We sell outdoor camera gear online to walkers and travellers. They want aerial video from something that lives in a jacket pocket, so we need a foldable camera quadcopter. It must hold its position by satellite outdoors and by sight of the ground indoors, and keep the picture steady while the aircraft leans.

It goes out in small parcels, and each return costs us the margin on several sales. It must arrive working, open without instructions, and survive clumsy hands. Owners must be able to change the battery by hand and a broken propeller with a simple key. Files are kept on a microSD card (11 × 15 × 1 mm), and the battery charges from a USB-C plug. It flies in dry weather only.

We plan 100,000 a year at a shop price near 350 US dollars. We leave processes and suppliers to you.

| Need | Target or limit |
|---|---|
| Mass ready to fly | at most 250 g |
| Hover on one charge, calm air | 30 minutes |
| Folded, propellers included | within 160 × 115 × 65 mm |
| Full thrust | at least 1.6 times the weight |
| Video | 4K |
| Camera aim | level to straight down |
| Horizon kept while the aircraft leans | 30° forward, 15° back, 30° to each side |
| Push on any motor, arms open | 12 N sideways, no damage |
| Air temperature | 0 to 35 °C |
| Factory cost | at most 130 US dollars |

**Design reasoning**

**Thirty minutes from 250 grams**

Mass and flight time pull against each other, so I start there. 250 g weighs 2.45 N, or about 0.62 N a rotor in hover with a little in hand. I choose 119 mm rotors. Their disc is 0.0111 m², so the ideal power is 0.62 × √(0.62 / (2 × 1.2 × 0.0111)) = 3.0 W. With a small rotor's efficiency of about 57 % that is 5.2 W on each shaft, 21 W in all. At 75 % for motors and drivers the battery gives 28 W, and with 7 W for camera, radio and computing the budget is 35 W.

Rotors of 90 mm would fold more easily, but shaft power grows as the diameter shrinks: 21 × 119 / 90 = 28 W, about 44 W from the battery. The pack below would then last 29 minutes.

The pack is two 18650 cells in series, 7.2 V and 3 Ah, or 21.6 Wh for 96 g of cells. Cells of 2.4 Ah cost less and save about 6 g, but their 17.28 Wh / 35 W = 29.6 minutes to an empty pack, with no landing reserve. Each cell is rated for 15 A, over the peak of 13.3 A. Flat pouch cells would make a thinner body but need a stiffer case around them, and the cost aim favours the commodity cell. Side by side the cells are 36.8 mm wide, and that sets the body's waist.

**Four arms in a pocket**

The arms must fold. If all four lay at one height, a folded front motor would land on the rear hinge: its shaft stops 7 mm from the pin, and its cup is 9 mm in radius. Moving that hinge outboard of the cup puts its own motor's edge at 42.8 + 4.8 + 9 = 56.6 mm from the middle, which leaves 1 mm a side for blades. So I stack them. The front arms hinge high and fold back, the rear arms hinge low and fold forward beneath them. The rear rotor's screws end 29.1 mm above the ground, and the front hinge's underside is at 34 mm.

Open, the arms are 67 and 66 mm long from hinge to motor. Front and rear shafts on one side stand 127.9 mm apart, which leaves 9 mm between the discs. The front arms carry legs to the ground, which also hold the radio antennas. The camera hangs under the nose, and looking straight down its window stays 6.5 mm off the ground.

**A hinge that clicks and doesn't flap**

The arm has to snap open, stay there and not lift under thrust. A screw-clamped friction hinge has no click, and loses its grip as the plastic creeps. I use a face cam. The head of a 4 mm stainless pin has two lobes, and an acetal cam in the arm's barrel is pressed against it by a coil spring of 0.8 mm wire. The spring has three active coils and a rate of 10.5 N/mm; squeezed from 8.1 to 6.09 mm it gives 21 N. A lobe rises 1 mm over 34°, so it turns the arm onto its stop with 21 / 0.593 = 35 N mm before friction, against a motor reaction of at most 10.5 N mm.

The same spring holds the arm down. I design for 1.3 N of thrust. About the seat's heel, 4.6 mm behind the pin, that is 1.3 × (67 + 4.6) = 93 N mm, and the spring gives 21.1 × 4.6 = 97 N mm. This is close: the heel's edge is round, and at its corners, 4.35 mm back, load and spring are about even at 92 N mm. The 1.2 N that I expect asks 86 N mm. If a weak spring lets go, the barrel rises through 0.3 mm of play and meets the upper lug.

The hand's push is the harsher case. At 12 N on a front motor the moulded stop, 6.5 mm from the hinge, takes 12 × 67 / 6.5 = 124 N; at the rear it is 106 N. Ribs 1 mm thick run from each open stop to the lug's ribs or the nearest screw boss, so the shell's edge isn't alone.

The arms are glass-filled nylon, D-shaped and 12 mm high, moulded with their wire channel open on the flat side. One cover shape closes all four.

**Rotors**

Hover needs 5.2 W / 1,047 rad/s = 5 mN m at 10,000 rpm. An outrunner of 2,700 rpm/V is rated at 7 mN m and gives 10.5 at 3 A, with no gearing. I estimate 13,900 rpm and 1.2 N there. Two 2 × 5 × 2.5 ball bearings carry the shaft. At 400,000 a year, motor base and bell are die-cast aluminium with only the fits and threads machined; milling them whole would spend the cost aim on chips.

Each blade swings on one M2 shoulder screw, so it folds, gives way when it hits something, and comes off with a 1.5 mm key. The blades are moulded, and over most of their length the trailing edge is 0.35 mm so that the mould fills. A finer edge would save some power.

**A steady picture**

A fixed camera with electronic correction crops the image, and a two-axis mount leaves every yaw twitch in the video. I take three small direct-drive motors with hollow shafts, each rated at 1 mN m. On the pitch axis I allow for 10 g standing 3 mm off centre, which asks 0.3 mN m. On roll, the 2.5 g pitch motor sits 10.5 mm out and asks 0.26 mN m. Yaw stands upright in hover and carries no weight moment; when the aircraft leans, the roll motor behind the axis partly balances the camera ahead of it. Yaw arm and roll yoke are die-cast: in links 1.4 mm thick, aluminium is about 30 times as stiff as the shells' plastic.

The gimbal, about 23 g, stands on four silicone dampers of 0.4 N/mm each: √(1,600 / 0.023) / 2π = 42 Hz, a quarter of the rotors' 167 Hz in hover.

**Shells, boards and leads**

Top shell, middle frame and belly are moulded PC-ABS with 1.1 mm walls. At this volume the tools cost little per piece, and bosses, rails, hinge lugs and clips come with the shot. The two halves of the battery's sleeve are one moulding used twice.

The video processor makes 2 W. It stands over a die-cast sink whose fins look out through the belly, behind ribs that reach 0.2 mm further than the fins. A fingertip still reaches the fins between the ribs. So while the rotors stand still, the flight controller slows the processor once the chip's own sensor reads 45 °C, and at 48 °C closes the video file and switches it off. The fins take their heat from the chip, so it doesn't warm them past that. Copying files on the ground may take longer. The motor board sits at the tail with the card slot and the battery plug. Peak current is 4 × 3 + 1.3 = 13.3 A, so plus and minus each get two 7 A blades. The compass stands on a tongue 22 mm ahead of the cells, away from their current. A ceramic satellite antenna lies under the back, and a downward camera looks through the sink.

Three 0.7 mm wires run through each arm and round the hinge barrel into the body, with slack for folding. The gimbal's leads pass up through its hollow shafts.

**Building and mending it**

Belly first: button, flap, motor board, then main board with its sink. Each rear arm goes on its lug, spring, cam and pin drop in from above, and one M2 screw pulls the pin down from below. The hinge caps follow. The middle frame goes on, then the front arms the same way, dampers and gimbal, nose grille, and the top shell with its antenna board already plugged in. Blades and battery come last. Two screws and two clips free the top shell for repair. The battery slides out aft when its latch is pressed.

**Check against the brief**

- Mass: missed. My sum of the pieces is about 259 g, 9 g over. Shells and battery sleeve must lose that; how thin their walls may get has to be worked out against the 12 N push, and tested by dropping the drone and the loose battery.
- Hover: not shown, to be timed. At 259 g each rotor carries 0.635 N, so the battery gives 28 × (0.635 / 0.62)^1.5 + 7 = 36 W. 21.6 Wh / 36 W = 36 minutes to empty, or 30.6 with 15 % kept for landing. That is 2 % over on guessed efficiencies, so rotor and motor must first be measured on a thrust stand.
- Folded size: met, about 142 × 103 × 57 mm. The folded rear blades set the width; without blades it is 86 mm.
- Thrust: 4 × 1.2 / 2.54 = 1.9 times the weight by estimate; to be tested.
- 4K video: the 12-megapixel module has the pixels; recording at full rate is to be tested.
- Aim and horizon: met. Pitch travels from 45° up to 110° down, roll ±35°; the leans ask 30°, 105° and ±30°.
- 12 N push: not shown. The stress of 124 N in stop and ribs has to be worked out, then tested at the stops.
- 0 to 35 °C: to be tested, above all the processor when the drone stands still with no downwash. From 48 to 35 °C the sink's 18 cm² then shed about 0.23 W (at 10 W/m²K), not 2 W. That would take over eight times the area, so the processor must sleep until take-off. Just after landing the fins may be hotter than 48 °C; if the test shows it, they need a guard.
- Position holding: to be tested. The battery's current disturbs the compass, so firmware corrects it from the measured current.
- Battery by hand, microSD, USB-C: met. The latch lets go at 5 N, and the 11 mm card has an 11.2 mm mouth.
- Propeller by key: not shown. Only 0.6 mm of the screw's thread grips the bell, and a hard turn may strip it; a longer thread must use the 2.2 mm bridge.
- Opening without instructions: to be tested. The front arms must open before the rear ones, and nothing shows it yet: they need moulded marks.
- Parcel shipment: to be tested. The gimbal has no lock, so a fitted hollow in the carton's pulp tray, not drawn yet, must hold the camera. In clumsy hands or a pocket nothing does; a clip-on guard has to be added. The pack must pass UN 38.3.
- Cost: not costed; the parts list must be priced against the 130 dollars before release. Standard cells, shared mouldings and die-cast motor parts serve it.

The thinnest margin is the hinge spring's, at best 4 % against lifting at 1.3 N, so its force must be checked on every batch. At the heel's corners even that margin is gone, so a stiffer spring has to go in.

The model that follows doesn't have the lighter shells and sleeve, the stiffer hinge spring, the longer blade screw, the arms' marks or the camera guard yet, and that holds up its release.

design.py (build123d, millimetres) builds the pieces and their assembly, and ends with product, the parts list, where each made piece names the folder of its shop programs. Its other words: bodies: what moves as one, the first standing still; joins: how the copies of a body hold; joints: a tree, each at 0 in the pose drawn; stops: copies that meet at the end of a range; followers: pushed along until they touch; springs: their two ends; cables: drawn only; order: each copy with the way it comes from, and how far; show: about six seconds of the product at work; limbs: a latch, tab or flap that bends as part of its piece; yearly: how many are made in a year; spec: the ratings, loads, sizes and flows of such a product; drives: what moves each axis; tools: tool points with their payload; balances: it walks, flies, swims or balances. Part 1 of 3:

FILE: design.py
"""Folding camera quadcopter of the 250 g class. The nose points to -y, so its own left is +x."""

import math
from functools import cache

from build123d import *


ADD, CUT, KEEP = Mode.ADD, Mode.SUBTRACT, Mode.INTERSECT

# Body. Outlines are (x, y, corner radius) of the +x half, from nose to tail.
WALL = 1.1
GAP = 0.05  # bond line, and play of pieces that lie still
DRAFT = math.tan(math.radians(1))
SHUT = math.tan(math.radians(3))  # lean of the edges along which a mould's halves shut on each other
COVE = WALL / 2  # radius of the inside corners between walls
SPLIT = 41.5  # seam of top shell and middle frame
SEAM = 18.5  # seam of middle frame and belly shell
CHIN = 34.0  # underside of nose and shoulders
BELLY = 6.5
TAIL = 56.0  # where the battery's cap begins
SHOULDER = [(22.4, -80, 0), (27.2, -46, 4), (32.3, -41, 6), (33.6, -32, 20), (33.3, -25, 8)]
FLANK = [(24.5, 12, 400), (23, 40, 120)]
PLAN = [*SHOULDER, (24.5, -15, 3), *FLANK, (19.1, 70, 0)]
WING_PLAN = [*SHOULDER, (20.1, -10, 0)]
BOW = [(14, -30.5, 5), (24.5, -17, 7)]
HULL_PLAN = [*BOW, *FLANK, PLAN[-1]]
STERN = [(20.4, 60, 3.5), (13, 66, 10)]
BELLY_PLAN = [*BOW, *FLANK, *STERN]
# The back: y, height of the ridge, the crease (x, z), the foot of the bevel (x, z).
CROWN = [(-83, 45.7, 18.5, 45.4, 22.1, 43.0), (-72, 47.6, 19.9, 47.0, 23.5, 44.3), (-58, 49.9, 21.8, 48.8, 25.6, 45.5),
         (-47, 51.5, 23.5, 49.9, 28.5, 46.3), (-38, 52.4, 25.5, 50.3, 33.0, 46.0), (-26, 53.2, 26.0, 50.8, 33.5, 46.2),
         (-19, 53.4, 24.5, 51.3, 31.0, 46.8), (-9, 53.5, 19.7, 52.0, 24.7, 46.5), (10, 53.2, 19.4, 51.8, 24.4, 46.3),
         (30, 52.0, 18.7, 50.7, 23.6, 45.5), (46, 50.1, 17.3, 49.0, 22.2, 44.5), (56, 48.1, 16.2, 47.0, 20.9, 43.5),
         (72, 41.8, 14.2, 41.2, 18.8, 38.2)]
# Under the nose: y, height of the floor, a point of the bevel (x, z).
KEEL = [(-83, 38.4, 22, 40.9), (-46, 31.6, 27.2, 34.4), (-41, 30.7, 40, 34.4), (-5, 30.7, 40, 34.4)]
KEEL_SLOPE = 0.9
NOSE_Y, NOSE_R, NOSE_LEAN = -75.6, 80.0, 0.25
GRILLE_T, CELL_AF, CELL_PITCH, GRILLE_BLANK, GRILLE_CELLS = 1.2, 1.1, 1.85, 8.0, 7
GRILLE_FADE = (0.4, 0.2)  # the cells run out toward the middle as ever shallower dimples
SCOOP = [(14.3, -78, 0), (16.6, -43.2, 2.5), (6, -41.2, 30)]
PANEL = [(12.6, -66, 4), (14.4, -45.2, 3.5), (5, -43.6, 30)]
RAMP_Y, RAMP_Z, RAMP_SLOPE, RAMP_R, PANEL_H = -41.5, 50.0, 0.072, 190.0, 0.9
VENT = [(6, -42.2, 30), (15.7, -44.0, 0.9), (15.9, -41.4, 0.9), (6, -39.4, 30)]
VENT_SLOTS, VENT_PITCH, VENT_SLOT_W = 14, 2.05, 1.15
VENT_LUG = (2.4, 0.7, 49.1)  # width, thickness and foot of the lug that takes its gate under the shell
STRIP_Y, STRIP_W = (-18.5, 27.5), (4.2, 4.8)
LATCH_Y, LATCH_W, LATCH_T = (36.5, 49.5), 18.0, 1.1
LATCH_ROOT, LATCH_LEAF, HOOK_Z, HOOK_Y, HOOK_W, HOOK_H, TONGUE_T = 31.5, 1.5, 44.7, 54.6, 6.0, 0.75, 1.0  # the leaf lets go at 5 N
NOTCH_Y, NOTCH_H, NOTCH_DEPTH = (44.5, 51.0), 2.0, 0.35  # a notch in each side of the top shell, on the seam
CLIP_Y, CLIP_W, CLIP_L, CLIP_T, BARB = 43.0, 4.0, 9.0, 1.1, 0.5  # each catches in a window right through the wall
TAB_Y, TAB_L = 0.0, 2.5  # they line up the upper seam
GATE_LIP, GATE_RELIEF = (5.5, 14.5, 45.0), 0.5  # x from and to, and foot of the lip that takes the top shell's gate; room for its vestige in the battery plate
BOSS_D, PILOT_D, CLEAR_D = 3.6, 1.3, 1.9  # for 1.7 tapping screws
TOP_SCREWS = (23.5, -40.5)
BELLY_SCREWS = [(18.6, -14.0), (16.6, 50.5)]
BAY = [(9.5, -70.8, 3), (18.3, -66.5, 3), (18.3, -43, 2), (11.5, -41.5, 2), (11.5, -33, 2)]
LUG = [(30, 24.2, 4), (33.5, 29.5, 6), (32.8, 37, 8), (28, 44.6, 5)]
LUG_ROOT = [(22.1, 46.4, 1), (20.4, 49.6, 0), (16, 49.6, 0), (16, 20, 0), (22.9, 20, 0), (23.8, 23.5, 1)]  # it is rounded into the flank
CAP_TOP = 25.5
CAP_SCREW, CAP_SPIGOT, CAP_FLOOR = (26.2, 40.0), 1.5, 1.0
BELLY_RIB_Y, BELLY_RIB = (-16.0, -6.0, 4.0, 14.0), (34.0, 1.2, 1.1)  # length, width, height
PORT_W, PORT_Z, PORT_Y, LEDGE = 21.0, 8.3, 63.2, (8.0, 16.2, 17.3)
FLOOR_END = PORT_Y - WALL - GATE_RELIEF - 0.1  # the middle frame's gate stands clear of the port wall
TETHER, TETHER_X, TETHER_SLIDE, FLAP_GRIP = (3.0, 0.9), 7.4, 4.0, 0.1
NAIL_SCOOP = (17.4, 63.6, 7.5)  # under the port recess: width, its front, its roof
FLAP_Y, FLAP_T = STERN[1][1] - 0.6, 1.4
BUTTON_Y, BUTTON_D, BUTTON_SUNK, BUTTON_PLAY = 43.0, 7.0, 0.5, 0.25
LAMP_Y, LAMP_X = 51.0, (-4.5, -1.5, 1.5, 4.5)

# Boards and cooling
BOARD_T, BOARD_Z, BOARD_HOLE = 0.8, 13.0, 1.8
MAIN_PLAN = [(11, -27, 1), (16.3, -21, 1), (16.3, -10.5, 1), (20, -9, 1), (20, 20, 1)]
MAIN_SCREWS = [(17, 16.5), (-17, -5.5)]
MOTOR_PLAN = [(19.5, 21.2, 1), (19.5, 45.5, 1), (14, 47, 1), (14, 59, 1), (11.5, 62, 1)]
MOTOR_SCREWS = [(0, 25.2), (10.5, 52), (-10.5, 52)]
SINK_W, SINK_Y, SINK_T, FIN_T, FIN_H, FIN_PITCH = 26.0, (-14.0, 20.0), 1.2, 1.1, 2.0, 2.9
SINK_POSTS, SINK_HOLE = [(11.5, -11.5), (-11.5, -11.5), (-11.5, 16.5)], 3.5
CHIP_Y, CHIP_W, CHIP_T, PAD_T = -3.0, 12.0, 1.2, 0.6
EYE_Y, EYE_D, RANGE_X, RANGE_SIZE = 13.5, 5.0, 7.5, (2.5, 4.9, 1.56)
SAT_Y, SAT_Z, SAT_SIZE, SAT_SCREW_X, PATCH = -1.5, 45.6, (31.0, 32.0), 12.5, (15.0, 4.0)
SAT_TONGUE = (11.0, 35.0)  # width and reach: it holds the compass 22 mm ahead of the cells and their current

# Battery
CELL_D, CELL_L, CELL_Z = 18.4, 65.0, 33.3  # 18650
SLEEVE_T, SLEEVE_FRONT, CELL_PLAY = 0.9, -13.0, 0.2
SLEEVE_R = CELL_D / 2 + CELL_PLAY + SLEEVE_T
SLEEVE_NOSE = (5.5, 4.5)  # length and taper: it lifts a pack that starts on the sill onto the rails and over the plug
RAIL_X, RAIL_PLAY = (9.1, 10.3), 0.15  # the ribs that guide the battery
PACK_Y = TAIL + 0.15
PACK_SCREW = (15.3, 22.6)
PLATE_FOOT = SEAM + WALL + GATE_RELIEF + 0.4  # the plate's gate stands clear of the cap
PLUG_W, PLUG_H, PLUG_Z, PLUG_Y, PLUG_WAYS, PLUG_PITCH = 13.6, 2.6, 21.7, 50.5, 6, 2.0
PACK_BOARD_Y, PACK_BOARD_Z, PACK_BOARD, PACK_PEG, PACK_RIB, PACK_LEADS = 58.0, 31.7, (25.0, 23.0), (10.3, 9.3), 11.2, (-5.5, 0, 5.5)
THERMISTOR, THERMISTOR_AT = (1.6, 4.0), (1.6, 25.0, 6.5)  # a bead on each cell, in the groove between them
THERMISTOR_PADS = (0.6, -0.45, -1.5, -2.55)  # where their leads meet the board
USB_Z, USB_C, PINHOLE_Z = 25.0, (8.94, 3.26), 30.0  # USB-C shell

# Arms. x runs from the hinge to the motor, the flat side looks to +y, z = 0 is the beam's middle.
HINGE_X = 28.5
FRONT_STOP, REAR_STOP, BRACE_T = (31.7, -38.4), (29.3, 41.4), 1.0  # the walls' ends that stop the open arms, and the ribs behind them
FRONT = dict(y=-30.0, lug=CHIN, length=67.0, angle=-26.5, fold=112.0, cup=45.0, wire=1.6, ribs=[TOP_SCREWS, (14, -31.5), (18.5, -22.5), FRONT_STOP], braces=[FRONT_STOP, (26.3, -34.9), (25.6, -41.6)],
             flat=[(0, 4.5), (15, 4.5)], stop=6.5, side=[(-2, -4.2), (14, -5.7), (35, -4.4), (64, -2.2)])
REAR = dict(y=32.0, lug=7.9, length=66.0, angle=33.0, fold=-119.0, cup=18.0, wire=-2.0, ribs=[CAP_SCREW], braces=[REAR_STOP, CAP_SCREW],
            flat=[(0, 4.6), (11, 1.0)], stop=7.5, side=[(-2, -3.6), (12, -8.0), (32, -8.6), (64, -5.2)])
BARREL_D, BARREL_H, BARREL_FLOOR, LUG_T, LUG_GAP = 9.6, 8.0, 0.9, 2.3, 0.15
BEAM_H, NECK = 12.0, (15.5, 18.5)
COVER_X, COVER_T, POCKET_X = (12.0, 54.5), 0.9, 6.2
GROOVE_R, GROOVE_W, GROOVE_ANGLE = 4.9, 4.8, 30.0  # from the rear channel out onto the barrel: the motor lead's way past the folded stop
CUP_D, CUP_H, CUP_DEPTH, CUP_FLOOR, CUP_COVER_D = 18.0, 8.0, 3.2, 1.2, 15.6
LEG_TOP, LEG_FOOT, LEG_FACE = (12.8, 4.7), (11.4, 2.8), 7.4  # reach from the shaft and half width; inner face
LEG_SLOT_Z, LEG_SLOT_W, LEG_SLOT_DEPTH = (5.0, 33.8), (3.0, 4.6), 2.4
BULGE_Z, BULGE_W, BULGE_H, BULGE_TIP = 21.0, 3.6, 2.1, (4.0, 1.4)  # on the leg's inner face, over the antenna's lead
LEG_RELIEF = 3.4  # in the leg's inner face, for the head of the outer motor screw
FOOT_W, FOOT_R = 8.6, 7.3
ANTENNA = (2.4, 22.0, 0.4)
# Hinge; heights count from the lower lug's seat. The pin's head is the fixed cam, so the spring presses the barrel down on the seat with 21 N.
PIN_D, PIN_TOP, PIN_HEAD_T, PIN_BORE, PIN_KEY, PIN_FLAT = 4.0, 9.7, 0.7, 2.4, 3.0, 2.9
WAFER_HEAD, SEAT_D, HEEL = (5.0, 0.5), 6.0, (3.0, 4.6)  # the screw under the pin; the heel's width and reach
KEY_L = LUG_T - WAFER_HEAD[1]
CAM_D, CAM_T, CAM_RISE, CAM_LOBES, EAR_W, EAR_R, EAR_L = 6.5, 0.8, 1.0, 2, 1.6, 3.8, 2.5
CAM_CREST, CAM_RAMP, CAM_SET = 32.0, 34.0, 59.0  # degrees: a lobe's flat, its flank, and how far the open arm lies from crest on crest
CAM_STROKE = CAM_RISE * (CAM_SET - CAM_CREST) / CAM_RAMP  # flank still lies on flank, and presses the arm onto its stop
CAM_BACK = PIN_TOP - PIN_HEAD_T - 2 * CAM_RISE - CAM_T + CAM_STROKE
SPRING_D, SPRING_WIRE, SPRING_COILS, SPRING_FREE = 5.9, 0.8, 3, 8.1  # crest on crest it is 5.3 long; it is solid at 4.8
SPRING_L = round(CAM_BACK - BARREL_FLOOR, 2)

# Rotor motors, 12 teeth and 14 magnets. z = 0 is the cup's rim.
BELL_D, BELL_TOP, BELL_JOINT, BRIDGE_W, BRIDGE_T = 17.0, 6.6, 4.8, 4.4, 2.2
RING_T, RING_Z, MAGNET_T, MAGNETS, RING_PLAY = 0.55, 0.3, 0.75, 14, 0.02  # 0.2 of air gap
STATOR_D, STACK, TEETH = 14.0, (0.2, 3.2), 12  # a little under the magnets, which so pull the bell down on its bearing
BASE_T, TUBE_D, BASE_BORE, BOLT_R, LOBE_D = 2.2, 6.8, 4.2, 5.5, 3.6
SHAFT_D, SHAFT_L, BEARING, BEARING_Z, COLLAR, END_PLAY = 2.0, 10.0, (2.0, 5.0, 2.5), (-2.0, 1.7), (3.0, 1.15), 0.05
M16, M2, PRESS, BEARING_FIT = 1.6, 2.0, 0.02, 0.006
PITCHES = {M16: 0.35, M2: 0.4}
# Blades: radius from the pivot, leading edge, trailing edge, pitch angle, thickness.
PIVOT_R, HUB_D, HUB_H, BLADE_Z = 5.5, 5.8, 4.4, 3.15
BLADE = [(1, 2.2, -2.2, 6, 1.8), (5, 2.9, -3.0, 17, 1.55), (9, 4.6, -5.9, 18, 1.3), (14, 5.9, -7.8, 17.5, 1.15), (20, 6.3, -7.8, 16.5, 1.05),
         (30, 6.0, -6.9, 14, 1.0), (40, 5.0, -5.4, 11.5, 1.0), (48, 3.6, -3.8, 10, 0.95), (54, 1.9, -2.6, 9, 0.9)]
BLADE_EDGE, CAMBER = 0.35, 0.035  # the trailing edge; the camber's share of the chord
AEROFOIL = [(0, 0, 0), (0, 0, 0.65), (0.05, 0.3, 0.6), (0.5, 2.5, 0.35), (0.96, 0.3, 0.72)]  # control points in shares of chord, camber and thickness; full far aft
SHOULDER_D, SHOULDER_L, BLADE_HEAD, BLADE_THREAD, SOCKET_AF, SOCKET_DEPTH = 3.0, 3.5, (4.0, 1.0), 2.2, 1.5, 1.1

# Gimbal. Its links are drawn about the point where roll and pitch axes meet.
GIMBAL = Vector(1.2, -57.0, 19.0)
CAMERA_D, CAMERA_W, LENS_X, LENS_Y, WINDOW = 17.0, 21.0, 1.0, -12.5, (13.2, 10.2, 0.6)
YOKE_X, YOKE_PLATE, YOKE_Y, LINK_T, CAP_RISE = (10.8, 15.1), 2.4, 10.7, 1.4, 1.2
SERVO_D, SERVO_FLANGE, SERVO_H, SERVO_HOLES, SERVO_PILOT, SERVO_FLAT = 11.4, (12.6, 1.6), 5.5, 3.8, 3.6, 5.3
SERVO_TAB = (2.0, 7.1)  # width and reach of the key on the stator's flange
CAP_BOSS_D, CAP_CHANNEL_W, PITCH_CAP_SCREW = 11.0, 4.8, (8.6, -4.3)
IDLER, IDLER_BORE, IDLER_L, IDLER_FLANGE, LEAD_HOLE = (4.0, 7.0, 2.0), 2.8, 4.6, (4.8, 0.3), 2.6
IDLER_SEAT = IDLER[1] + 0.02  # room for retaining compound
YAW_Y, YAW_Z, YAW_BAR_W, YAW_TRAVEL, YAW_STOP_D, YAW_STOP_R = 5.0, 15.0, 7.2, 25.0, 2.2, 8.6
DAMPERS, DAMPER_D, DAMPER_T, DAMPER_NECKS = [(20.6, -56.0), (16.0, -37.5)], 6.2, 0.5, (2.6, 4.6)
DECK_Z = GIMBAL.Z + YAW_Z + LINK_T + SERVO_H
DAMPER_H = DECK_Z - CHIN - WALL
GIMBAL_BOARD, GIMBAL_BOARD_Z, GIMBAL_SCREW_X, GIMBAL_BOARD_HOLE = (27.0, 25.0), DECK_Z + 3.4, 10.5, 4.0
ROLL_Y = YOKE_Y + LINK_T + SERVO_H


def both(half):
    """A whole outline from its +x half."""
    return [*half, *((-x, y, r) for x, y, r in reversed(half))]


def oblong(x0, x1, y0, y1, r=0.0):
    return [(x0, y0, r), (x1, y0, r), (x1, y1, r), (x0, y1, r)]


def outline(corners, z=0.0, inset=0.0):
    """A closed wire through corners (x, y, radius), moved inward by inset."""
    if sum(a[0] * b[1] - b[0] * a[1] for a, b in zip(corners, corners[1:] + corners[:1])) < 0:
        corners = corners[::-1]
    points, bends = [Vector(x, y, z) for x, y, _ in corners], []
    for k, (p, (_, _, r)) in enumerate(zip(points, corners)):
        u, v = (p - points[k - 1]).normalized(), (points[(k + 1) % len(points)] - p).normalized()
        turn = math.atan2(u.cross(v).Z, u.dot(v))
        p += Vector(-u.Y - v.Y, u.X + v.X) * (inset / (1 + math.cos(turn)))
        run = max(r - math.copysign(1, turn) * inset, 0.15) * math.tan(abs(turn) / 2) if r else 0
        bends.append((p - u * run, u, p + v * run, r))
    edges = []
    for (start, way, end, r), following in zip(bends, bends[1:] + bends[:1]):
        edges += [Edge.make_tangent_arc(start, way, end)] if r else []
        edges.append(Edge.make_line(end, following[0]))
    return Wire(edges)


def slab(corners, *levels, on=Plane.XY):
    """An outline raised through levels, each a height or (height, inset): a drafted, stepped or bevelled extrusion."""
    wires = [outline(corners, *(level if isinstance(level, tuple) else (level,))) for level in levels]
    return Solid.make_loft([on.from_local_coords(w) for w in wires], ruled=True)


def lathed(*profile, at=(0, 0), on=Plane.XY):
    """A round body through (diameter, height) pairs, its axis through a point of the plane."""
    points = [(0, profile[0][1]), *((d / 2, z) for d, z in profile), (0, profile[-1][1])]
    face = Face(Wire.make_polygon([(at[0] + r, at[1], z) for r, z in points]))
    return on.from_local_coords(Solid.revolve(face, 360, Axis((*at, 0), (0, 0, 1))))


def rod(d, z0, z1, at=(0, 0), on=Plane.XY, draft=0.0):
    """A cylinder, or a cone that narrows from z0 to z1."""
    return lathed((d, z0), (d - 2 * draft * abs(z1 - z0), z1), at=at, on=on)


def block(x0, x1, y0, y1, z0, z1):
    return Solid.make_box(abs(x1 - x0), abs(y1 - y0), abs(z1 - z0), Plane((min(x0, x1), min(y0, y1), min(z0, z1))))


def coved(room, level, radius=COVE, axis=Axis.Z):
    """A room with the edges of its floor rounded."""
    return room.fillet(radius, room.edges().filter_by_position(axis, level - 0.01, level + 0.01))


def pair(shape):
    return [shape, shape.mirror(Plane.YZ)]


def between(rows, s):
    """The row at s, on smooth curves that pass through the rows and never overshoot them."""
    steps = [b[0] - a[0] for a, b in zip(rows, rows[1:])]
    rates = [[(v - u) / h for u, v in zip(a, b)] for a, b, h in zip(rows, rows[1:], steps)]
    slopes = [rates[0], *([2 * p * q / (p + q) if p * q > 0 else 0 for p, q in zip(a, b)] for a, b in zip(rates, rates[1:])), rates[-1]]
    k = min(max(sum(r[0] <= s for r in rows) - 1, 0), len(steps) - 1)
    t, h = (s - rows[k][0]) / steps[k], steps[k]
    return [(1 + 2 * t) * (1 - t) ** 2 * a + t * (1 - t) ** 2 * h * p + t * t * (3 - 2 * t) * b + t * t * (t - 1) * h * q
            for a, b, p, q in zip(rows[k], rows[k + 1], slopes[k], slopes[k + 1])]


def stations(rows, count):
    return [between(rows, rows[0][0] + (rows[-1][0] - rows[0][0]) * k / (count - 1)) for k in range(count)]


def curves(*runs):
    """A closed wire of lines and Bezier curves, each given by its control points."""
    return Wire([Edge.make_line(*run) if len(run) == 2 else Edge.make_bezier(*run) for run in runs])


SIDE = Plane.YZ  # outlines in (y, z), raised along x
END = Plane((0, 0, 0), (1, 0, 0), (0, -1, 0))  # outlines in (x, z), raised along -y
AFT = Plane((0, 0, 0), (-1, 0, 0), (0, 1, 0))  # outlines in (-x, z), raised along +y


# ---------------------------------------------------------------- the skin; t moves it inward


def ridge(y):
    return between(CROWN, y)[1]


def flank(y):
    """Half the body's width at the upper seam, behind the shoulders."""
    return (outline(both(PLAN)) & Edge.make_line((0, y, 0), (40, y, 0))).vertices()[0].X


@cache
def crown(t=0.0):
    """All that lies under the arched back and its two bevels."""
    sections = []
    for y, top, xa, za, xb, zb in stations(CROWN, 40):
        ahead = between(CROWN, y + 0.5)
        bevel = Vector(xb - xa, 0, zb - za)
        inward = Vector(bevel.Z, 0, -bevel.X).normalized()
        lean = inward.dot(Vector(ahead[2] + ahead[4] - xa - xb, 0, ahead[3] + ahead[5] - za - zb))
        crease = Vector(xa, y, za) + inward * (t * math.hypot(1, lean))
        crease += bevel * ((za - t - crease.Z) / bevel.Z)
        peak = Vector(0, y, (2 * top - 0.86 * za) / 1.14 - t)
        a, b, c = crease + (peak - crease) * 0.14, crease + bevel * 0.4, crease + bevel * 1.9
        foot = Vector(c.X, y, 10)
        runs = [(a, crease, b), (b, c), (c, foot)]
        left = [[Vector(-p.X, y, p.Z) for p in run[::-1]] for run in runs[::-1]]
        sections.append(curves((left[-1][-1], peak, a), *runs, (foot, left[0][0]), *left))
    return Solid.make_loft(sections)


def ramp(rise):
    """All that lies under the scoop's floor, raised by rise."""
    return rod(2 * RAMP_R, -15, 45, at=(0, -RAMP_R), on=Plane((0, RAMP_Y, RAMP_Z + rise), (1, 0, 0), (0, -1, -RAMP_SLOPE)))


@cache
def scoop(t=0.0):
    """The hollow in the nose, round its raised panel."""
    with BuildPart() as panel:
        add(slab(both(PANEL), (44, 0.4 * t - 0.3), (46.9 - t, 0.4 * t - 0.2), (51.5 - t, 0.4 * t + 2.6)))
        add(ramp(PANEL_H - t), mode=KEEP)
    with BuildPart() as part:
        add(slab(both(SCOOP), (44, 2.0 - 1.2 * t), (54, -3.0 - 1.2 * t)))
        add([ramp(-t), panel.part], mode=CUT)
    return part.part


def sides(plan, t=0.0, low=SEAM - 2):
    """Upright walls, widest at the upper seam."""
    return slab(both(plan), (low, t + (SPLIT - low) * DRAFT * 0.7), (SPLIT, t), (SPLIT + 14, t + 14 * DRAFT * 1.5))


@cache
def skin(t=0.0):
    with BuildPart() as part:
        add(sides(PLAN, t))
        add(crown(t), mode=KEEP)
    return part.part


def keel(t=0.0):
    """All that lies over the rising underside of the nose."""
    sections = []
    for y, floor, x, z in KEEL:
        x, floor = x - t * math.hypot(1, 1 / KEEL_SLOPE), floor + t
        half = [(x - (z - floor) / KEEL_SLOPE, floor), (x + 6, z + 6 * KEEL_SLOPE), (x + 6, 60)]
        sections.append(Wire.make_polygon([(u, y, v) for u, v in half] + [(-u, y, v) for u, v in half[::-1]]))
    return Solid.make_loft(sections, ruled=True)


def nose(back=0.0):
    """All that lies behind the nose's bowed face, which leans back above the seam."""
    d = 2 * (NOSE_R - back)
    return lathed((d - 0.6, SPLIT - 15), (d, SPLIT), (d - 30 * NOSE_LEAN, SPLIT + 15), at=(0, NOSE_Y + NOSE_R))


def grille_face(back=0.0):
    d = 2 * (NOSE_R - back - 0.2)
    return lathed((d + 5.2, 24), (d - 9.2, 60), at=(0, NOSE_Y + NOSE_R))


def wing(t=0.0, top=SPLIT):
    """The middle frame's nose and shoulders."""
    return slab(both(WING_PLAN), (CHIN + t, 0.7 + 0.6 * t), (CHIN + 0.7 + 0.6 * t, t + 0.1), (top, t)) & keel(t)


def hull(t=0.0, top=SPLIT):
    return slab(both(HULL_PLAN), (SEAM + t, t + (SPLIT - SEAM) * DRAFT * 0.7), (top, t))


SEAM_INSET = (SPLIT - SEAM) * DRAFT * 0.7


@cache
def belly(t=0.0):
    """The tub under the lower seam, with the rear arms' lugs."""
    top, lug = SEAM + 2 * t, REAR["lug"]
    with BuildPart() as part:
        add(slab(both(BELLY_PLAN), (BELLY + t, 2.2 + 0.5 * t), (BELLY + 2.2 + 0.4 * t, SEAM_INSET + 0.2 + t), (top, SEAM_INSET + t)))
        add(slab([(-40, 15.5 + 1.1 * t, 0), (-40, 0, 0), (-1.5, 1.1 * t - 0.3, 0)], -30, 30, on=SIDE), mode=CUT)  # the bow rises
        if t < WALL:
            add(pair(slab(LUG + LUG_ROOT, (lug + t, 0.8 + 0.6 * t), (lug + 0.6 + 0.6 * t, 0.2 + t), (top, t))))
        else:
            add(pair(coved(slab(LUG + LUG_ROOT, (lug + t, 0.2 + t), (top, t)), lug + t)))
    return part.part


def stern(t=0.0):
    """All that lies ahead of the cap's rear face, which leans forward, and over its underside."""
    (x0, y0, _), (x1, y1, r) = STERN
    plan = both([(30, 40, 0), (30, y0 - (30 - x0) * (y1 - y0) / (x0 - x1), 0), (x1, y1, r)])
    body = slab(plan, (SEAM, SEAM_INSET + t), (32, 0.7 + t), (44, 1.9 + t), (50, 4.4 + 1.1 * t))
    return body & slab([(40, SEAM + t - 0.1, 0), (70, SEAM + t + 0.45, 0), (70, 55, 0), (40, 55, 0)], -35, 35, on=SIDE)


# ---------------------------------------------------------------- arm geometry


def middle(arm):
    return arm["lug"] + LUG_T + BARREL_H / 2


def hand(arm, side=1):
    """1 if the arm is as drawn, -1 if it is the mirror image."""
    return side * (1 if arm["fold"] > 0 else -1)


def arm_place(arm, side=1, fold=0.0):
    angle = arm["angle"] + fold
    return Location((side * HINGE_X, arm["y"], middle(arm)), (0, 0, angle if side > 0 else 180 - angle))


def on_arm(arm, side, x, y, z=0.0, fold=0.0):
    return (arm_place(arm, side, fold) * Pos(x, y * hand(arm, side), z)).position


def swing(arm, upper=False):
    """The room that the left arm's neck sweeps in the shell under the seam, or in the upper one. Its two sides are the stops:
    open, the neck's round side meets one at half height; folded, its flat side meets the other's foot."""
    s, z0, z1 = arm["stop"], middle(arm) - BARREL_H / 2 - LUG_GAP, middle(arm) + BARREL_H / 2 + 2 * LUG_GAP + (arm is REAR)
    y, slope = between(arm["side"], s)[1] - 0.02 + SHUT * (middle(arm) - z0), between(arm["side"], s + 0.5)[1] - between(arm["side"], s - 0.5)[1]
    (x0, y0), (x1, y1) = arm["flat"]
    fold, far = arm["fold"], 1.5 if arm is FRONT else 1.1
    points = [on_arm(arm, 1, 0, y - slope * s), on_arm(arm, 1, 16, y + slope * (16 - s)), on_arm(arm, 1, 30, 0, fold=fold / 2),
              on_arm(arm, 1, x1 * far, y0 + (y1 - y0) * far + 0.02, fold=fold), on_arm(arm, 1, x0, y0 + 0.02, fold=fold)]
    levels = [(z, SHUT * (z0 - (2 * SPLIT - z if upper else z))) for z in (z0, z1)]  # it widens toward the seam
    return slab([(p.X, p.Y, 0) for p in points], *levels) + rod(BARREL_D + 0.6, z0, z1, at=(HINGE_X, arm["y"]))


def cam_room(z0, z1, play, draft=0.0):
    """The room for a hinge cam and its two ears."""
    w, r = EAR_W / 2 + play, EAR_R + play
    return rod(CAM_D + 2 * play, z0, z1, draft=draft) + slab(oblong(-w, w, -r, r, 0.3), z0, (z1, draft * abs(z1 - z0)))


def pin_key(z0, z1, play=0.0):
    """The hinge pin's square end."""
    a = PIN_KEY / 2 + play
    return block(-a, a, -a, a, z0, z1) & rod(PIN_D + 2 * play, z0, z1)


def lug_pad(arm):
    """The left lower lug's pad with its seat, heel and ribs, and the room in it for the pin's square and the screw's head"""
    seat, (heel_w, heel_r), (head_d, head_h) = arm["lug"] + LUG_T, HEEL, WAFER_HEAD
    low, down = seat - LUG_GAP, Pos(0, 0, -middle(arm))
    pocket = pin_key(arm["lug"] - 1, seat + 1, GAP / 2) + rod(head_d + 0.2, arm["lug"] - 1, arm["lug"] + head_h)
    heel = block(-heel_r - 1, 0, -heel_w / 2, heel_w / 2, low - 0.1, seat) & rod(2 * heel_r, low - 0.1, seat)
    pad = down * arm_place(arm) * (rod(2 * heel_r, arm["lug"] + 0.6, low) + rod(SEAT_D, low - 0.1, seat) + heel)
    for x, y in arm["ribs"]:
        way = Vector(x - HINGE_X, y - arm["y"])
        pad += slab(oblong(0, way.length, -0.7, 0.7), arm["lug"] + 0.6, (low - 0.1, 0.05), on=Plane((HINGE_X, arm["y"], 0), way, (0, 0, 1)))
    return pad, down * arm_place(arm, 1, math.copysign(CAM_SET, arm["fold"])) * pocket


def stop_braces(arm, top):
    """Ribs that run down from both arms' open stops to the lugs' ribs and the screws' bosses"""
    (stop, *ends), low, ribs = arm["braces"], arm["lug"] + LUG_T - 3 * LUG_GAP, []
    for way in (Vector(end) - Vector(stop) for end in ends):
        rib = slab(oblong(0, way.length, -BRACE_T / 2, BRACE_T / 2), arm["lug"] + 0.6, (top, 0.1))
        slope = slab([(2.8, top + 0.1, 0), (way.length + 0.1, low, 0), (way.length + 0.1, top + 0.1, 0)], -1, 1, on=END)
        ribs += pair(Plane(stop, way, (0, 0, 1)).location * (rib - slope))
    return ribs


def pin_socket(arm, top):
    """The left upper lug's boss, and its bore for the pin's head"""
    at, roof = (HINGE_X, arm["y"]), arm["lug"] + LUG_T + BARREL_H + 2 * LUG_GAP
    bore = lathed((CAM_D + 0.7, roof - 0.1), (CAM_D + 0.1, roof + 0.2), (CAM_D + 0.1 - 2 * DRAFT * (top - roof), top), at=at)
    return rod(CAM_D + 2.2, roof, top, at=at, draft=-DRAFT), bore


@cache
def beam(front, t=0.0):
    """The arm's D-shaped beam, before its flat side is cut."""
    sections = []
    for x, y in stations((FRONT if front else REAR)["side"], 12):
        y, h = y + 1.1 * t, BEAM_H / 2 - t
        top, tip, foot = Vector(x, 7, h + 0.04 + 0.1 * t), Vector(x, y, 0), Vector(x, 7, -h - 0.04 - 0.1 * t)
        sections.append(curves((top, (x, y + 0.9, h), (x, y + 0.3, h - 0.1), tip), (tip, (x, y + 0.3, 0.3 - h), (x, y + 1.4, -h), foot), (foot, top)))
    return Solid.make_loft(sections)


def cover_outline(start=COVER_X[0]):
    neck, h = BARREL_H / 2 - WALL, BEAM_H / 2 - WALL - 0.1
    half = [(start, neck, 0.6), (NECK[0] + 0.4, neck, 0.6), (NECK[1] + 0.4, h, 0.6), (COVER_X[1], h, 1)]
    return [*half, *((x, -z, r) for x, z, r in reversed(half))]


def leg_slot():
    (z0, z1), (w0, w1) = LEG_SLOT_Z, LEG_SLOT_W
    return both([(w0 / 2, z0, 0.6), (w1 / 2, z1, 0.6)])


def blade_section(row, reach=0.0):
    """The aerofoil at one station, with a round nose and a fine trailing edge; with reach, all that lies under its camber line."""
    x, lead, trail, pitch, t = row
    rise, camber = math.tan(math.radians(pitch)), CAMBER * (lead - trail)
    point = lambda y, lift: Vector(x, y, BLADE_Z - camber + y * rise + lift)
    edge = BLADE_EDGE / 2 + 0.5 * max(t - 1.15, 0)
    upper, mean, lower = ([*(point(lead + (trail - lead) * aft, arch * camber + s * half * t) for aft, arch, half in AEROFOIL), point(trail, s * edge)] for s in (1, 0, -1))
    if reach:
        line = [mean[0] + Vector(0, -0.25, 0.03), *(Edge.make_bezier(*mean) @ share for share in (0.3, 0.5, 0.7)), mean[-1] + Vector(0, 0.1, 0)]
        return Wire.make_polygon([(x, reach, line[0].Z), *line, (x, -reach, line[-1].Z), (x, -reach, -reach), (x, reach, -reach)])
    return curves(upper, (upper[-1], lower[-1]), lower[::-1])


# ---------------------------------------------------------------- body


def strip_plan():
    (y0, y1), (end, mid) = STRIP_Y, STRIP_W
    return both([(end / 2, y0, 0.6), (mid / 2, (y0 + y1) / 2, 700), (end / 2, y1, 0.6)])


def along_ridge(y0, y1, upper, lower, w):
    """A band that follows the ridge, between two depths under it."""
    lines = [[Vector(-w / 2, y, ridge(y) - depth) for y in (y0 + (y1 - y0) * k / 8 for k in range(9))] for depth in (upper, lower)]
    wire = Wire([*map(Edge.make_spline, lines), Edge.make_line(lines[0][0], lines[1][0]), Edge.make_line(lines[0][-1], lines[1][-1])])
    return Solid.extrude(Face(wire), (w, 0, 0))


def clip_plane(y):
    """Outlines in (out from the wall's inner face, z), raised along the left wall."""
    way = Vector(flank(y + 1) - flank(y - 1), 2, 0).normalized()
    return Plane((flank(y) - WALL - 0.15, y, 0), (way.Y, -way.X, 0), -way)


def clip(y, length, barb=0.0):
    tip = SPLIT - length
    catch = [(-0.2, tip, 0), (barb, tip + 1.3, 0), (barb, tip + 1.7, 0), (-0.05, tip + 1.7, 0)] if barb else [(-0.1, tip, 0)]
    profile = [(0, SPLIT, 0), (0.5, SPLIT + 0.01, 0), (0.4, SPLIT + 9, 0), (-CLIP_T - 0.25, SPLIT + 9, 0), (-CLIP_T - 0.05, tip, 0), *catch]
    return slab(profile, -CLIP_W / 2, CLIP_W / 2, on=clip_plane(y))


def clip_window(y, reach=30.0):
    tip = SPLIT - CLIP_L
    return block(flank(y) - WALL - 0.7, reach, y - CLIP_W / 2 - 0.3, y + CLIP_W / 2 + 0.3, tip + 0.1, tip + 1.9)


def side_notch(reach=30.0):
    y0, y1 = NOTCH_Y
    return slab([(flank(y0) - NOTCH_DEPTH, y0, 0), (reach, y0, 0), (reach, y1, 0), (flank(y1) - NOTCH_DEPTH, y1, 0)], SPLIT - 1, SPLIT + NOTCH_H)


@cache
def make_top_shell():
    boss, bore = pin_socket(FRONT, 52)
    rib_z = CELL_Z + SLEEVE_R + RAIL_PLAY
    with BuildPart() as inside:
        add(pair(slab(oblong(*RAIL_X, 17, 28), (rib_z, 0.05), (54, -0.08))))
        add(slab([(22, rib_z, 0), (29, rib_z - 1, 0), (29, rib_z + 4, 0)], -12, 12, on=SIDE), mode=CUT)  # the battery's lead-in
        add(pair(boss))
        add(pair(rod(BOSS_D, SPLIT - 4.5, 52, at=TOP_SCREWS, draft=-DRAFT)))
        add(pair(rod(BOSS_D - 0.2, SAT_Z + BOARD_T, 54, at=(SAT_SCREW_X, SAT_Y), draft=-DRAFT)))
        add(pair(rod(1.4, ridge(LATCH_ROOT) - LATCH_LEAF - 2, 54, at=(6.5, LATCH_ROOT))))
        add([*pair(clip(CLIP_Y, CLIP_L, BARB)), *pair(clip(TAB_Y, TAB_L))])
        add(slab([(TAIL - 0.9, GATE_LIP[2], 0), (TAIL, GATE_LIP[2], 0), (TAIL, 50, 0), (TAIL - 1.1, 50, 0)], *GATE_LIP[:2], on=SIDE))
        add(crown(WALL / 2), mode=KEEP)
    with BuildPart() as room:
        add(skin(WALL))
        add(scoop(WALL), mode=CUT)
    with BuildPart() as part:
        add(skin())
        add(scoop(), mode=CUT)
        add(block(-40, 40, -90, TAIL, SPLIT, 60), mode=KEEP)
        add(nose(), mode=KEEP)
        add(room.part, mode=CUT)
        add(pair(swing(FRONT, upper=True)), mode=CUT)
        add(inside.part)
        add([*pair(bore & crown(WALL)), *pair(side_notch())], mode=CUT)
        add(pair(lathed((PILOT_D + 0.1, SPLIT - 5), (PILOT_D - 0.05, SPLIT + 4), at=TOP_SCREWS)), mode=CUT)
        add(pair(rod(1.1, SAT_Z, SAT_Z + 5, at=(SAT_SCREW_X, SAT_Y))), mode=CUT)
        add(slab(strip_plan(), 48, 56), mode=CUT)
        add([slab(both(VENT), 45, 56), slab([(x, y + 1.4, r) for x, y, r in both(VENT)], (45, 0.1), (56, 0.1)) & vent_band(1.55, 5)], mode=CUT)
        add(slab(oblong(-LATCH_W / 2, LATCH_W / 2, *LATCH_Y, 1), 46, 56), mode=CUT)
    return part.part


@cache
def make_middle_frame():
    pad, pocket = lug_pad(FRONT)
    rail_z = CELL_Z - SLEEVE_R - RAIL_PLAY
    with BuildPart() as part:
        add([wing(), hull()])
        fillet([e for e in part.edges().filter_by_position(Axis.Z, CHIN - GAP, CHIN + GAP) if hull().distance_to(e @ 0.5) < GAP], COVE)  # the bow, under the shoulders
        add(block(-40, 40, -90, TAIL, 0, 60), mode=KEEP)
        add(block(-40, 40, -90, -60, 0, 60) - nose(), mode=CUT)
        add(slab(both(BELLY_PLAN), (SEAM - WALL, SEAM_INSET + WALL + 0.3), (SEAM, SEAM_INSET + WALL + 0.1)))  # the floor, a spigot in the belly shell
        add(block(-30, 30, FLOOR_END, 70, 0, 30), mode=CUT)
        add([wing(WALL, SPLIT + 1), coved(hull(WALL, SPLIT + 1), SEAM + WALL), coved(slab(both(HULL_PLAN), (SEAM, 2.4), (SEAM + WALL + 0.1, 2.3)), SEAM)], mode=CUT)
        add(stop_braces(FRONT, SPLIT - 0.1))
        add(pair(swing(FRONT)), mode=CUT)
        add(pair(pad))
        add(pair(pocket), mode=CUT)
        add(pair(slab(oblong(15, 16.2, NOSE_Y, NOSE_Y + 6), 36.6, 39.2) & grille_face(GRILLE_T + GAP) & keel(WALL / 2)))  # the grille's stops
        add(slab(both(BAY), CHIN - 1, CHIN + 4), mode=CUT)
        add([h for at in DAMPERS for h in pair(rod(DAMPER_NECKS[0], CHIN - 1, CHIN + 2, at=at))], mode=CUT)
        add(pair(rod(6.0, CHIN + 0.5, SPLIT - 4.5, at=TOP_SCREWS, draft=DRAFT)))  # sunk seats of the top shell's screws
        add(pair(lathed((3.7, CHIN - 1), (3.6, SPLIT - 5.5), (CLEAR_D, SPLIT - 5.5), (CLEAR_D, SPLIT), at=TOP_SCREWS)), mode=CUT)
        add(pair(slab(oblong(*RAIL_X, SLEEVE_FRONT + 2, TAIL - 0.5), SEAM - 0.1, (rail_z, 0.07))))  # the battery's rails
        add(slab([(TAIL - 4, rail_z, 0), (TAIL, rail_z - 2.3, 0), (TAIL, rail_z + 1, 0)], -12, 12, on=SIDE), mode=CUT)  # their lead-in
        for y in (-8, 12, 39):
            add(pair(slab(oblong(CELL_D / 2 + SLEEVE_R + RAIL_PLAY, flank(y) - 0.8, y - 0.7, y + 0.7), SEAM, (CELL_Z + 1, 0.15))))
        windows = [oblong(-7.5, 7.5, -8, 14, 2), oblong(-7.5, 7.5, 18, 38, 2), oblong(-8, 8, 42.5, PLUG_Y + 4.7, 1), oblong(-13, 13, -27, -15.5, 2)]  # air, wires, battery plug
        add([slab(w, SEAM - 2, SEAM + 1) for w in windows], mode=CUT)
        add([w for y0, y1 in ((-5, 9), (15, 38)) for w in pair(slab(oblong(12, 19.5, y0, y1, 1), SEAM - 2, SEAM + 0.5))], mode=CUT)
        add([h for at in BELLY_SCREWS for h in pair(rod(CLEAR_D, SEAM - 2, SEAM + 0.5, at=at))], mode=CUT)
        add(pair(clip_window(CLIP_Y)), mode=CUT)
    return part.part


def sink_plan():
    return oblong(-SINK_W / 2, SINK_W / 2, *SINK_Y, 2)


def micro_usb_shell(grow=0.0):
    """The outline of a micro USB B socket, whose narrow side lies on the board."""
    return both([(2.9 + 0.4 * grow, -grow, 0.2), (3.75 + grow, 0.85 - 0.4 * grow, 0.2), (3.75 + grow, 2.5 + grow, 0.3)])


def nail_scoop():
    w, y, z = NAIL_SCOOP
    return slab(oblong(-w / 2, w / 2, y, 70, 1), (BELLY - 1, -0.3), z)


def port_room(far=70.0):
    """The port recess and its openings: card slot, micro USB, link switch, and the flap's tethers."""
    top = BOARD_Z + BOARD_T
    holes = [oblong(-5.8, 5.8, top + 0.2, top + 1.5, 0.3), [(x, BOARD_Z - z, r) for x, z, r in micro_usb_shell(0.1)],
             oblong(-9.4, -5.6, BOARD_Z - 1.5, BOARD_Z - 0.1, 0.2), *(oblong(x - TETHER[0] / 2, x + TETHER[0] / 2, PORT_Z, PORT_Z + TETHER[1]) for x in (TETHER_X, -TETHER_X))]
    recess = coved(slab(oblong(-PORT_W / 2, PORT_W / 2, PORT_Z, SEAM + 3, 1.5), PORT_Y, far, on=AFT), PORT_Y, axis=Axis.Y)
    recess -= slab(oblong(-LEDGE[0] / 2, LEDGE[0] / 2, *LEDGE[1:], 0.4), PORT_Y - 1, FLAP_Y - FLAP_T, on=AFT)  # the ledge that the flap closes on
    return [recess, *(slab(h, PORT_Y - WALL - 0.3, PORT_Y + COVE + 0.1, on=AFT) for h in holes)]


@cache
def make_belly_shell():
    pad, pocket = lug_pad(REAR)
    floor = BELLY + WALL
    top = SEAM - WALL
    rib_l, rib_w, rib_h = BELLY_RIB
    with BuildPart() as port_wall:  # with a rounded foot on the floor
        add(slab(oblong(-PORT_W / 2 - 1.1, PORT_W / 2 + 1.1, PORT_Y - WALL, 70, 0.6), (0, -0.2), (SEAM + 3, 0.05)))
        add(block(-PORT_W, PORT_W, TAIL, 75, -1, floor - 0.02))
        fillet([e for foot in port_wall.faces().filter_by(Axis.Z).sort_by(Axis.Z)[1].inner_wires() for e in foot.edges()], COVE)
    with BuildPart() as room:
        add(belly(WALL))
        bow, flat = (room.faces().sort_by_distance((0, y, BELLY))[0] for y in (BOW[0][1] + 5, BUTTON_Y))
        fillet([*bow.edges(), *(e for e in flat.edges() if e not in bow.edges())], COVE)  # round the floor and the rising bow
        add(port_wall.part, mode=CUT)
        fillet([e for e in room.edges().filter_by_position(Axis.Y, PORT_Y + 0.5, 70) if e.bounding_box().size.Z > 5 and abs(e.center().X) < PORT_W / 2 + 2 * WALL], COVE)
    with BuildPart() as part:
        add(belly())
        add(room.part, mode=CUT)
        add(stop_braces(REAR, SEAM - 0.1))
        add(pair(swing(REAR)), mode=CUT)
        add(pair(pad))
        add(pair(pocket), mode=CUT)
        add(pair(rod(BOSS_D, SEAM + CAP_SPIGOT, REAR["lug"] + 0.9, at=CAP_SCREW, draft=-DRAFT / 1.5)))  # each boss is its hinge cap's spigot
        add(pair(lathed((PILOT_D + 0.5, SEAM + CAP_SPIGOT + 0.1), (PILOT_D + 0.05, SEAM + CAP_SPIGOT - 0.3), (PILOT_D - 0.05, SEAM - 5), at=CAP_SCREW)), mode=CUT)
        for at in BELLY_SCREWS:  # screw bosses
            add(pair(rod(BOSS_D, top, floor - 0.2, at=at, draft=-DRAFT / 1.5)))
            add(pair(lathed((PILOT_D + 0.5, top + 0.1), (PILOT_D + 0.05, top - 0.3), (PILOT_D - 0.05, top - 6), at=at)), mode=CUT)
        for at in MAIN_SCREWS + MOTOR_SCREWS:
            add(rod(BOSS_D - 0.2, BOARD_Z, floor - 0.2, at=at, draft=-DRAFT))
            add(lathed((1.5, BOARD_Z + 0.1), (1.1, BOARD_Z - 0.3), (1.05, BOARD_Z - 4.5), at=at), mode=CUT)
        add(slab(sink_plan(), BELLY - 1, floor + 0.5), mode=CUT)
        for y in BELLY_RIB_Y:  # they bridge the heat sink, and keep a hand off its fins
            add(slab(oblong(-rib_l / 2, rib_l / 2, y - rib_w / 2, y + rib_w / 2, 0.4), (BELLY - rib_h, 0.1), (floor - 0.15, -0.05)))
        add(slab(sink_plan(), (BELLY - 2, 0.01), (floor + 0.5, 0.01)) & block(-20, 20, EYE_Y - 5, 30, 0, 20), mode=CUT)  # the downward sensors' view
        add(nail_scoop(), mode=CUT)
        add([slab(oblong(-9, 9, y, y + 1.4, 0.5), BELLY - 1, floor + 0.5) for y in (29, 31.8)], mode=CUT)  # air outlets
        add(rod(BUTTON_D + 0.4, BELLY - 1, floor + 0.5, at=(0, BUTTON_Y)), mode=CUT)
        add(rod(1.4, floor - 0.2, floor + 1.6, at=(13, BUTTON_Y)))
        add([rod(1.0, BELLY - 1, floor + 0.5, at=(x, LAMP_Y)) for x in LAMP_X], mode=CUT)
        add(port_room(), mode=CUT)
    return part.part


def hinge_cap_body(t=0.0):
    y0, y1 = LUG[0][1] - 0.6, LUG[-1][1] + 1.5
    plan = [(flank(y0) + 0.1, y0, 0), *LUG, (flank(y1) + 0.1, y1, 0), (FLANK[1][0] + 0.1, FLANK[1][1], 0)]
    return slab(plan, (SEAM - t, t), (CAP_TOP - 2.6 - 0.2 * t, t + 0.15), (CAP_TOP - 0.9 - 0.6 * t, 0.6 + 0.8 * t), (CAP_TOP - t, 1.5 + 0.4 * t))


@cache
def make_hinge_cap_left():
    boss, bore = pin_socket(REAR, CAP_TOP - WALL / 2)
    spigot = SEAM + CAP_SPIGOT
    with BuildPart() as part:
        add(hinge_cap_body())
        add(hinge_cap_body(WALL), mode=CUT)
        add([shape & hinge_cap_body(WALL / 2) for shape in (boss, rod(BOSS_D + 2, SEAM, CAP_TOP, at=CAP_SCREW, draft=-DRAFT))])
        add(bore & block(20, 40, 20, 50, SEAM - 2, CAP_TOP - WALL), mode=CUT)
        add(block(20, 40, 20, 50, SEAM - 2, SEAM), mode=CUT)
        add(lathed((BOSS_D + 0.7, SEAM - 0.1), (BOSS_D + 0.1, SEAM + 0.2), (BOSS_D + 0.1, spigot), (CLEAR_D, spigot), (CLEAR_D, spigot + CAP_FLOOR),
                   (3.4, spigot + CAP_FLOOR), (3.55, CAP_TOP + 0.1), at=CAP_SCREW), mode=CUT)
    return part.part


def mirrored(shape, plane):
    with BuildPart() as part:
        add(mirror(shape, about=plane, mode=Mode.PRIVATE))
    return part.part


def make_hinge_cap_right():
    return mirrored(make_hinge_cap_left(), Plane.YZ)


@cache
def make_nose_grille():
    rows = [(SPLIT + 0.5 + (k - 1.5) * CELL_PITCH * math.sin(math.radians(60)), k % 2 * CELL_PITCH / 2) for k in range(4)]
    with BuildPart() as part:
        add(block(-30, 30, -80, -60, 30, 52) & grille_face())
        add(grille_face(GRILLE_T), mode=CUT)
        add(skin(WALL + GAP), mode=KEEP)
        add(keel(WALL + GAP), mode=KEEP)
        with BuildSketch(Plane.XZ.offset(66)):
            with Locations(*[(s * (GRILLE_BLANK + shift + n * CELL_PITCH), z) for k, (z, shift) in enumerate(rows)
                             for n in range(GRILLE_CELLS - (k in (0, 3))) for s in (1, -1)]):
                RegularPolygon(CELL_AF / 2, 6, major_radius=False, rotation=30)
        extrude(amount=12, mode=CUT)
        for n, depth in enumerate(GRILLE_FADE, 1):
            with BuildSketch(Plane.XZ.offset(66), mode=Mode.PRIVATE) as dimples:
                with Locations(*[(s * (GRILLE_BLANK + shift - n * CELL_PITCH), z) for z, shift in rows for s in (1, -1)]):
                    RegularPolygon(CELL_AF / 2, 6, major_radius=False, rotation=30)
            add(extrude(dimples.sketch, amount=12, mode=Mode.PRIVATE) - grille_face(depth), mode=CUT)
    return part.part


def vent_band(upper, lower):
    """The slope between the scoop's floor and the back, between two depths under it."""
    sections = []
    for x in (-18, -12, -6, 0, 6, 12, 18):
        y, z = VENT[0][1] - x * x / 135, RAMP_Z - x * x / (2 * RAMP_R) - x * x / 135 * RAMP_SLOPE
        sections.append(Wire.make_polygon([(x, y - 1, z - 0.7 - upper), (x, y + 5, z + 3.5 - upper), (x, y + 5, z + 3.5 - lower), (x, y - 1, z - 0.7 - lower)]))
    return Solid.make_loft(sections)


@cache
def make_vent_insert():
    (w, t, foot), back = VENT_LUG, VENT[3][1]
    with BuildPart() as part:
        add(vent_band(0.05, 1.65))
        add(block(-w / 2, w / 2, back - t, back + 1, foot, RAMP_Z + 0.6))
        add(slab(both(VENT), (44, GAP), (55, GAP)), mode=KEEP)
        with BuildSketch(Plane.XY.offset(44)):
            with Locations(*[(x, VENT[0][1] + 1.45 - x * x / 135) for x in ((k - (VENT_SLOTS - 1) / 2) * VENT_PITCH for k in range(VENT_SLOTS))]):
                Rectangle(VENT_SLOT_W, 1.2)
        extrude(amount=12, mode=CUT)
    return part.part

@cache
def make_light_strip():
    y0, y1 = STRIP_Y
    with BuildPart() as part:
        add(along_ridge(y0 - 1, y1 + 1, 0.02, WALL + 0.5, 8) & slab(strip_plan(), (48, GAP), (56, GAP)))
        add(along_ridge(y0 - 1.2, y1 + 1.2, WALL + 0.1, WALL + 1.35, STRIP_W[1] + 2))  # flange
    return part.part


def latch_profile(t=LATCH_T, top=0.0):
    """Side view of the battery latch: spring leaf, button, and the step down to the hook."""
    y0, y1 = LATCH_Y
    upper = [(LATCH_ROOT - 2.5, ridge(LATCH_ROOT - 2.5) - 1.37), (LATCH_ROOT + 3, ridge(LATCH_ROOT + 3) - 1.37), (y0 + 0.25, ridge(y0) - 1.55), (y0 + 0.3, ridge(y0) - 0.3),
             (y1 - 1.6, ridge(y1 - 1.6) - 0.75), (y1 - 1.1, ridge(y1) - 0.1), (y1 - 0.35, ridge(y1) - 0.1), (y1 - 0.25, HOOK_Z + LATCH_T), (HOOK_Y + 0.1, HOOK_Z + LATCH_T)]
    leaf = LATCH_LEAF / LATCH_T
    shifts = [(0, -leaf), (0, -leaf), (leaf, -leaf), (leaf, -1.1 * leaf), (-0.3, -leaf), (-0.3, -2), (-1.1, -2.1), (-1.05, -1), (0, -1)]
    return [[(y + dy * d, z + dz * d, 0) for (y, z), (dy, dz) in zip(upper, shifts)] for d in (top, t)]


@cache
def make_battery_latch():
    upper, lower = latch_profile()
    w, y1 = LATCH_W / 2 - 0.25, LATCH_Y[1]
    plan = both([(w, LATCH_ROOT - 2.4, 1), (w, y1 - 0.2, 0.8), (HOOK_W / 2, y1 - 0.2, 0), (HOOK_W / 2, HOOK_Y, 0)])
    top = HOOK_Z + LATCH_T
    with BuildPart() as part:
        add(slab(upper + lower[::-1], -w - 1, w + 1, on=SIDE))
        add(slab(plan, 40, 56), mode=KEEP)
        add(pair(block(HOOK_W / 2, 12, y1 - 3, 60, 40, ridge(y1) - 2.1)), mode=CUT)
        add(slab([(HOOK_Y - 2, top - 0.1, 0), (HOOK_Y, top - 0.1, 0), (HOOK_Y - 1.6, top + HOOK_H, 0), (HOOK_Y - 2, top + HOOK_H, 0)], -HOOK_W / 2, HOOK_W / 2, on=SIDE))
        add(pair(rod(1.5, 46, 56, at=(6.5, LATCH_ROOT))), mode=CUT)
    return part.part


@cache
def make_port_flap():
    w, (x0, x1) = PORT_W / 2 + FLAP_GRIP, (TETHER_X + s * TETHER[0] / 2 for s in (-1, 1))
    end, lip = PORT_Y - WALL - TETHER_SLIDE, LEDGE[2] + 0.1
    barb = [(x0 + 0.4, end - 1.9, 0), (x1 - 0.4, end - 1.9, 0), (x1 + 0.4, end, 0), (x0 - 0.4, end, 0)]
    with BuildPart() as part:  # its soft ends grip the recess in place of a catch at the ledge
        add(slab(oblong(-w, w, PORT_Z, SEAM - 0.1, 1.7), (FLAP_Y - FLAP_T, 0.25), FLAP_Y - 1, (FLAP_Y, 0.04), on=AFT))
        add(slab(oblong(-3.5, 3.5, lip, SEAM + 1, 0.4), PORT_Y, FLAP_Y + 1, on=AFT), mode=CUT)  # a nail goes through this notch and behind its lip
        add(slab(oblong(-3.5, 3.5, lip - 1, SEAM + 1, 0.4), PORT_Y, FLAP_Y - FLAP_T / 2, on=AFT), mode=CUT)
        add(pair(block(x0, x1, end - 0.1, FLAP_Y - 0.5, PORT_Z, PORT_Z + TETHER[1])))  # the tethers draw out, so that the open flap hangs under a USB plug
        add(pair(slab(barb, PORT_Z, PORT_Z + TETHER[1])))
    return part.part


SWITCH_H, SWITCH_CASE, PLUNGER_D, SWITCH_TRAVEL = 1.5, 1.2, 2.0, 0.2  # tactile switch under the motor board


@cache
def make_power_button():
    floor = BELLY + WALL
    with BuildPart() as part:
        add(lathed((BUTTON_D - 0.5, BELLY + BUTTON_SUNK), (BUTTON_D - 0.1, BELLY + BUTTON_SUNK + 0.3), (BUTTON_D, floor + GAP + WALL), (2, floor + GAP + WALL), (1.8, BOARD_Z - SWITCH_H - BUTTON_PLAY)))
        add(slab(oblong(2.8, 15, -1.9, 1.9, 0.8), floor + GAP, floor + GAP + WALL))  # spring leaf
        add(rod(1.5, floor - 1, floor + 2, at=(13, 0)), mode=CUT)
    return part.part


@cache
def make_heat_sink(cast=False):
    floor, top = BELLY + WALL, BELLY + WALL + SINK_T
    y0, y1 = SINK_Y
    w, l, _ = RANGE_SIZE
    range_window = oblong(RANGE_X - w / 2 - 0.8, RANGE_X + w / 2 + 0.8, EYE_Y - l / 2 - 0.5, EYE_Y + l / 2 + 0.5, 0.8)
    with BuildPart() as part:
        for k in range(-4, 5):
            x, end = k * FIN_PITCH, y1 - 0.3 if abs(k) == 4 or k < -1 else EYE_Y - 5
            add(slab(oblong(x - FIN_T / 2, x + FIN_T / 2, y0 + 0.5, end - 0.2, 0.3), (floor - FIN_H, 0.03), (floor + 0.1, -0.12)))
        add([slab(oblong(-SINK_W, SINK_W, y - BELLY_RIB[1] / 2, y + BELLY_RIB[1] / 2), (floor - FIN_H - 0.1, -0.45), (floor + 0.2, -0.25)) for y in BELLY_RIB_Y if y0 < y < EYE_Y - 5], mode=CUT)
        add(slab(sink_plan(), (floor, -1.3), (top, -1.2)))
        add(slab(oblong(-CHIP_W / 2, CHIP_W / 2, CHIP_Y - CHIP_W / 2, CHIP_Y + CHIP_W / 2, 1.5), (top - 0.1, 0), (BOARD_Z - CHIP_T - PAD_T + 0.1, 0.3)))
        add([rod(3.6, BOARD_Z, top - 0.1, at=at, draft=-3 * DRAFT) for at in SINK_POSTS])
        add(lathed((EYE_D + 1.2, floor - 0.1), (EYE_D + 0.8, top + 0.1), at=(0, EYE_Y)), mode=CUT)
        add(slab(range_window, (floor - 0.1, -0.2), (top + 0.1, 0)), mode=CUT)
        if not cast:
            add([lathed((0.01, BOARD_Z - SINK_HOLE - 1.05), (1.25, BOARD_Z - SINK_HOLE - 0.7), (1.25, BOARD_Z - SINK_HOLE), (M16, BOARD_Z - SINK_HOLE), (M16, BOARD_Z + 1), at=at)
                 for at in SINK_POSTS], mode=CUT)
    return part.part


# ---------------------------------------------------------------- battery


def stadium(r):
    return oblong(-CELL_D / 2 - r, CELL_D / 2 + r, -r, r, r - 0.05)


def sleeve_body(t=0.0):
    length, taper = SLEEVE_NOSE
    tip, full = SLEEVE_FRONT - length + t, SLEEVE_FRONT + 1 + 0.3 * t
    ends = slab(oblong(-30, 30, tip, PACK_Y + 2 * t), -t, (11, 11 * DRAFT * 0.65))
    return slab(stadium(SLEEVE_R), (tip - 0.2, taper + 0.5 * t), (full, t), (PACK_Y + 3, t), on=AFT) & ends


@cache
def make_battery_half():
    """Upper and lower half of the sleeve are one moulding; z = 0 is the cells' plane."""
    with BuildPart() as part:
        add(sleeve_body())
        add(sleeve_body(SLEEVE_T), mode=CUT)
        add([slab(both([(0.5, y, 0), (0.5, y + 8, 0)]), (SLEEVE_R - 0.5, 0), (6.2, 0.06)) for y in (-4, 36)])  # ribs between the cells
    return part.part


@cache
def cap_body(t=0.0):
    y = STERN[1][1] - t
    with BuildPart() as part:
        add(block(-30, 30, PACK_Y - 2 * t, 72, 10, 60))
        add(stern(t), mode=KEEP)
        add(skin(t), mode=KEEP)
        add(slab(both([(10.4, SEAM - 3, 0), (11, 36, 0)]), (y - 0.75, -t / 2), (y + 0.25, -1.5 - t / 2), on=AFT), mode=CUT)  # the shallow panel round the socket
    return part.part
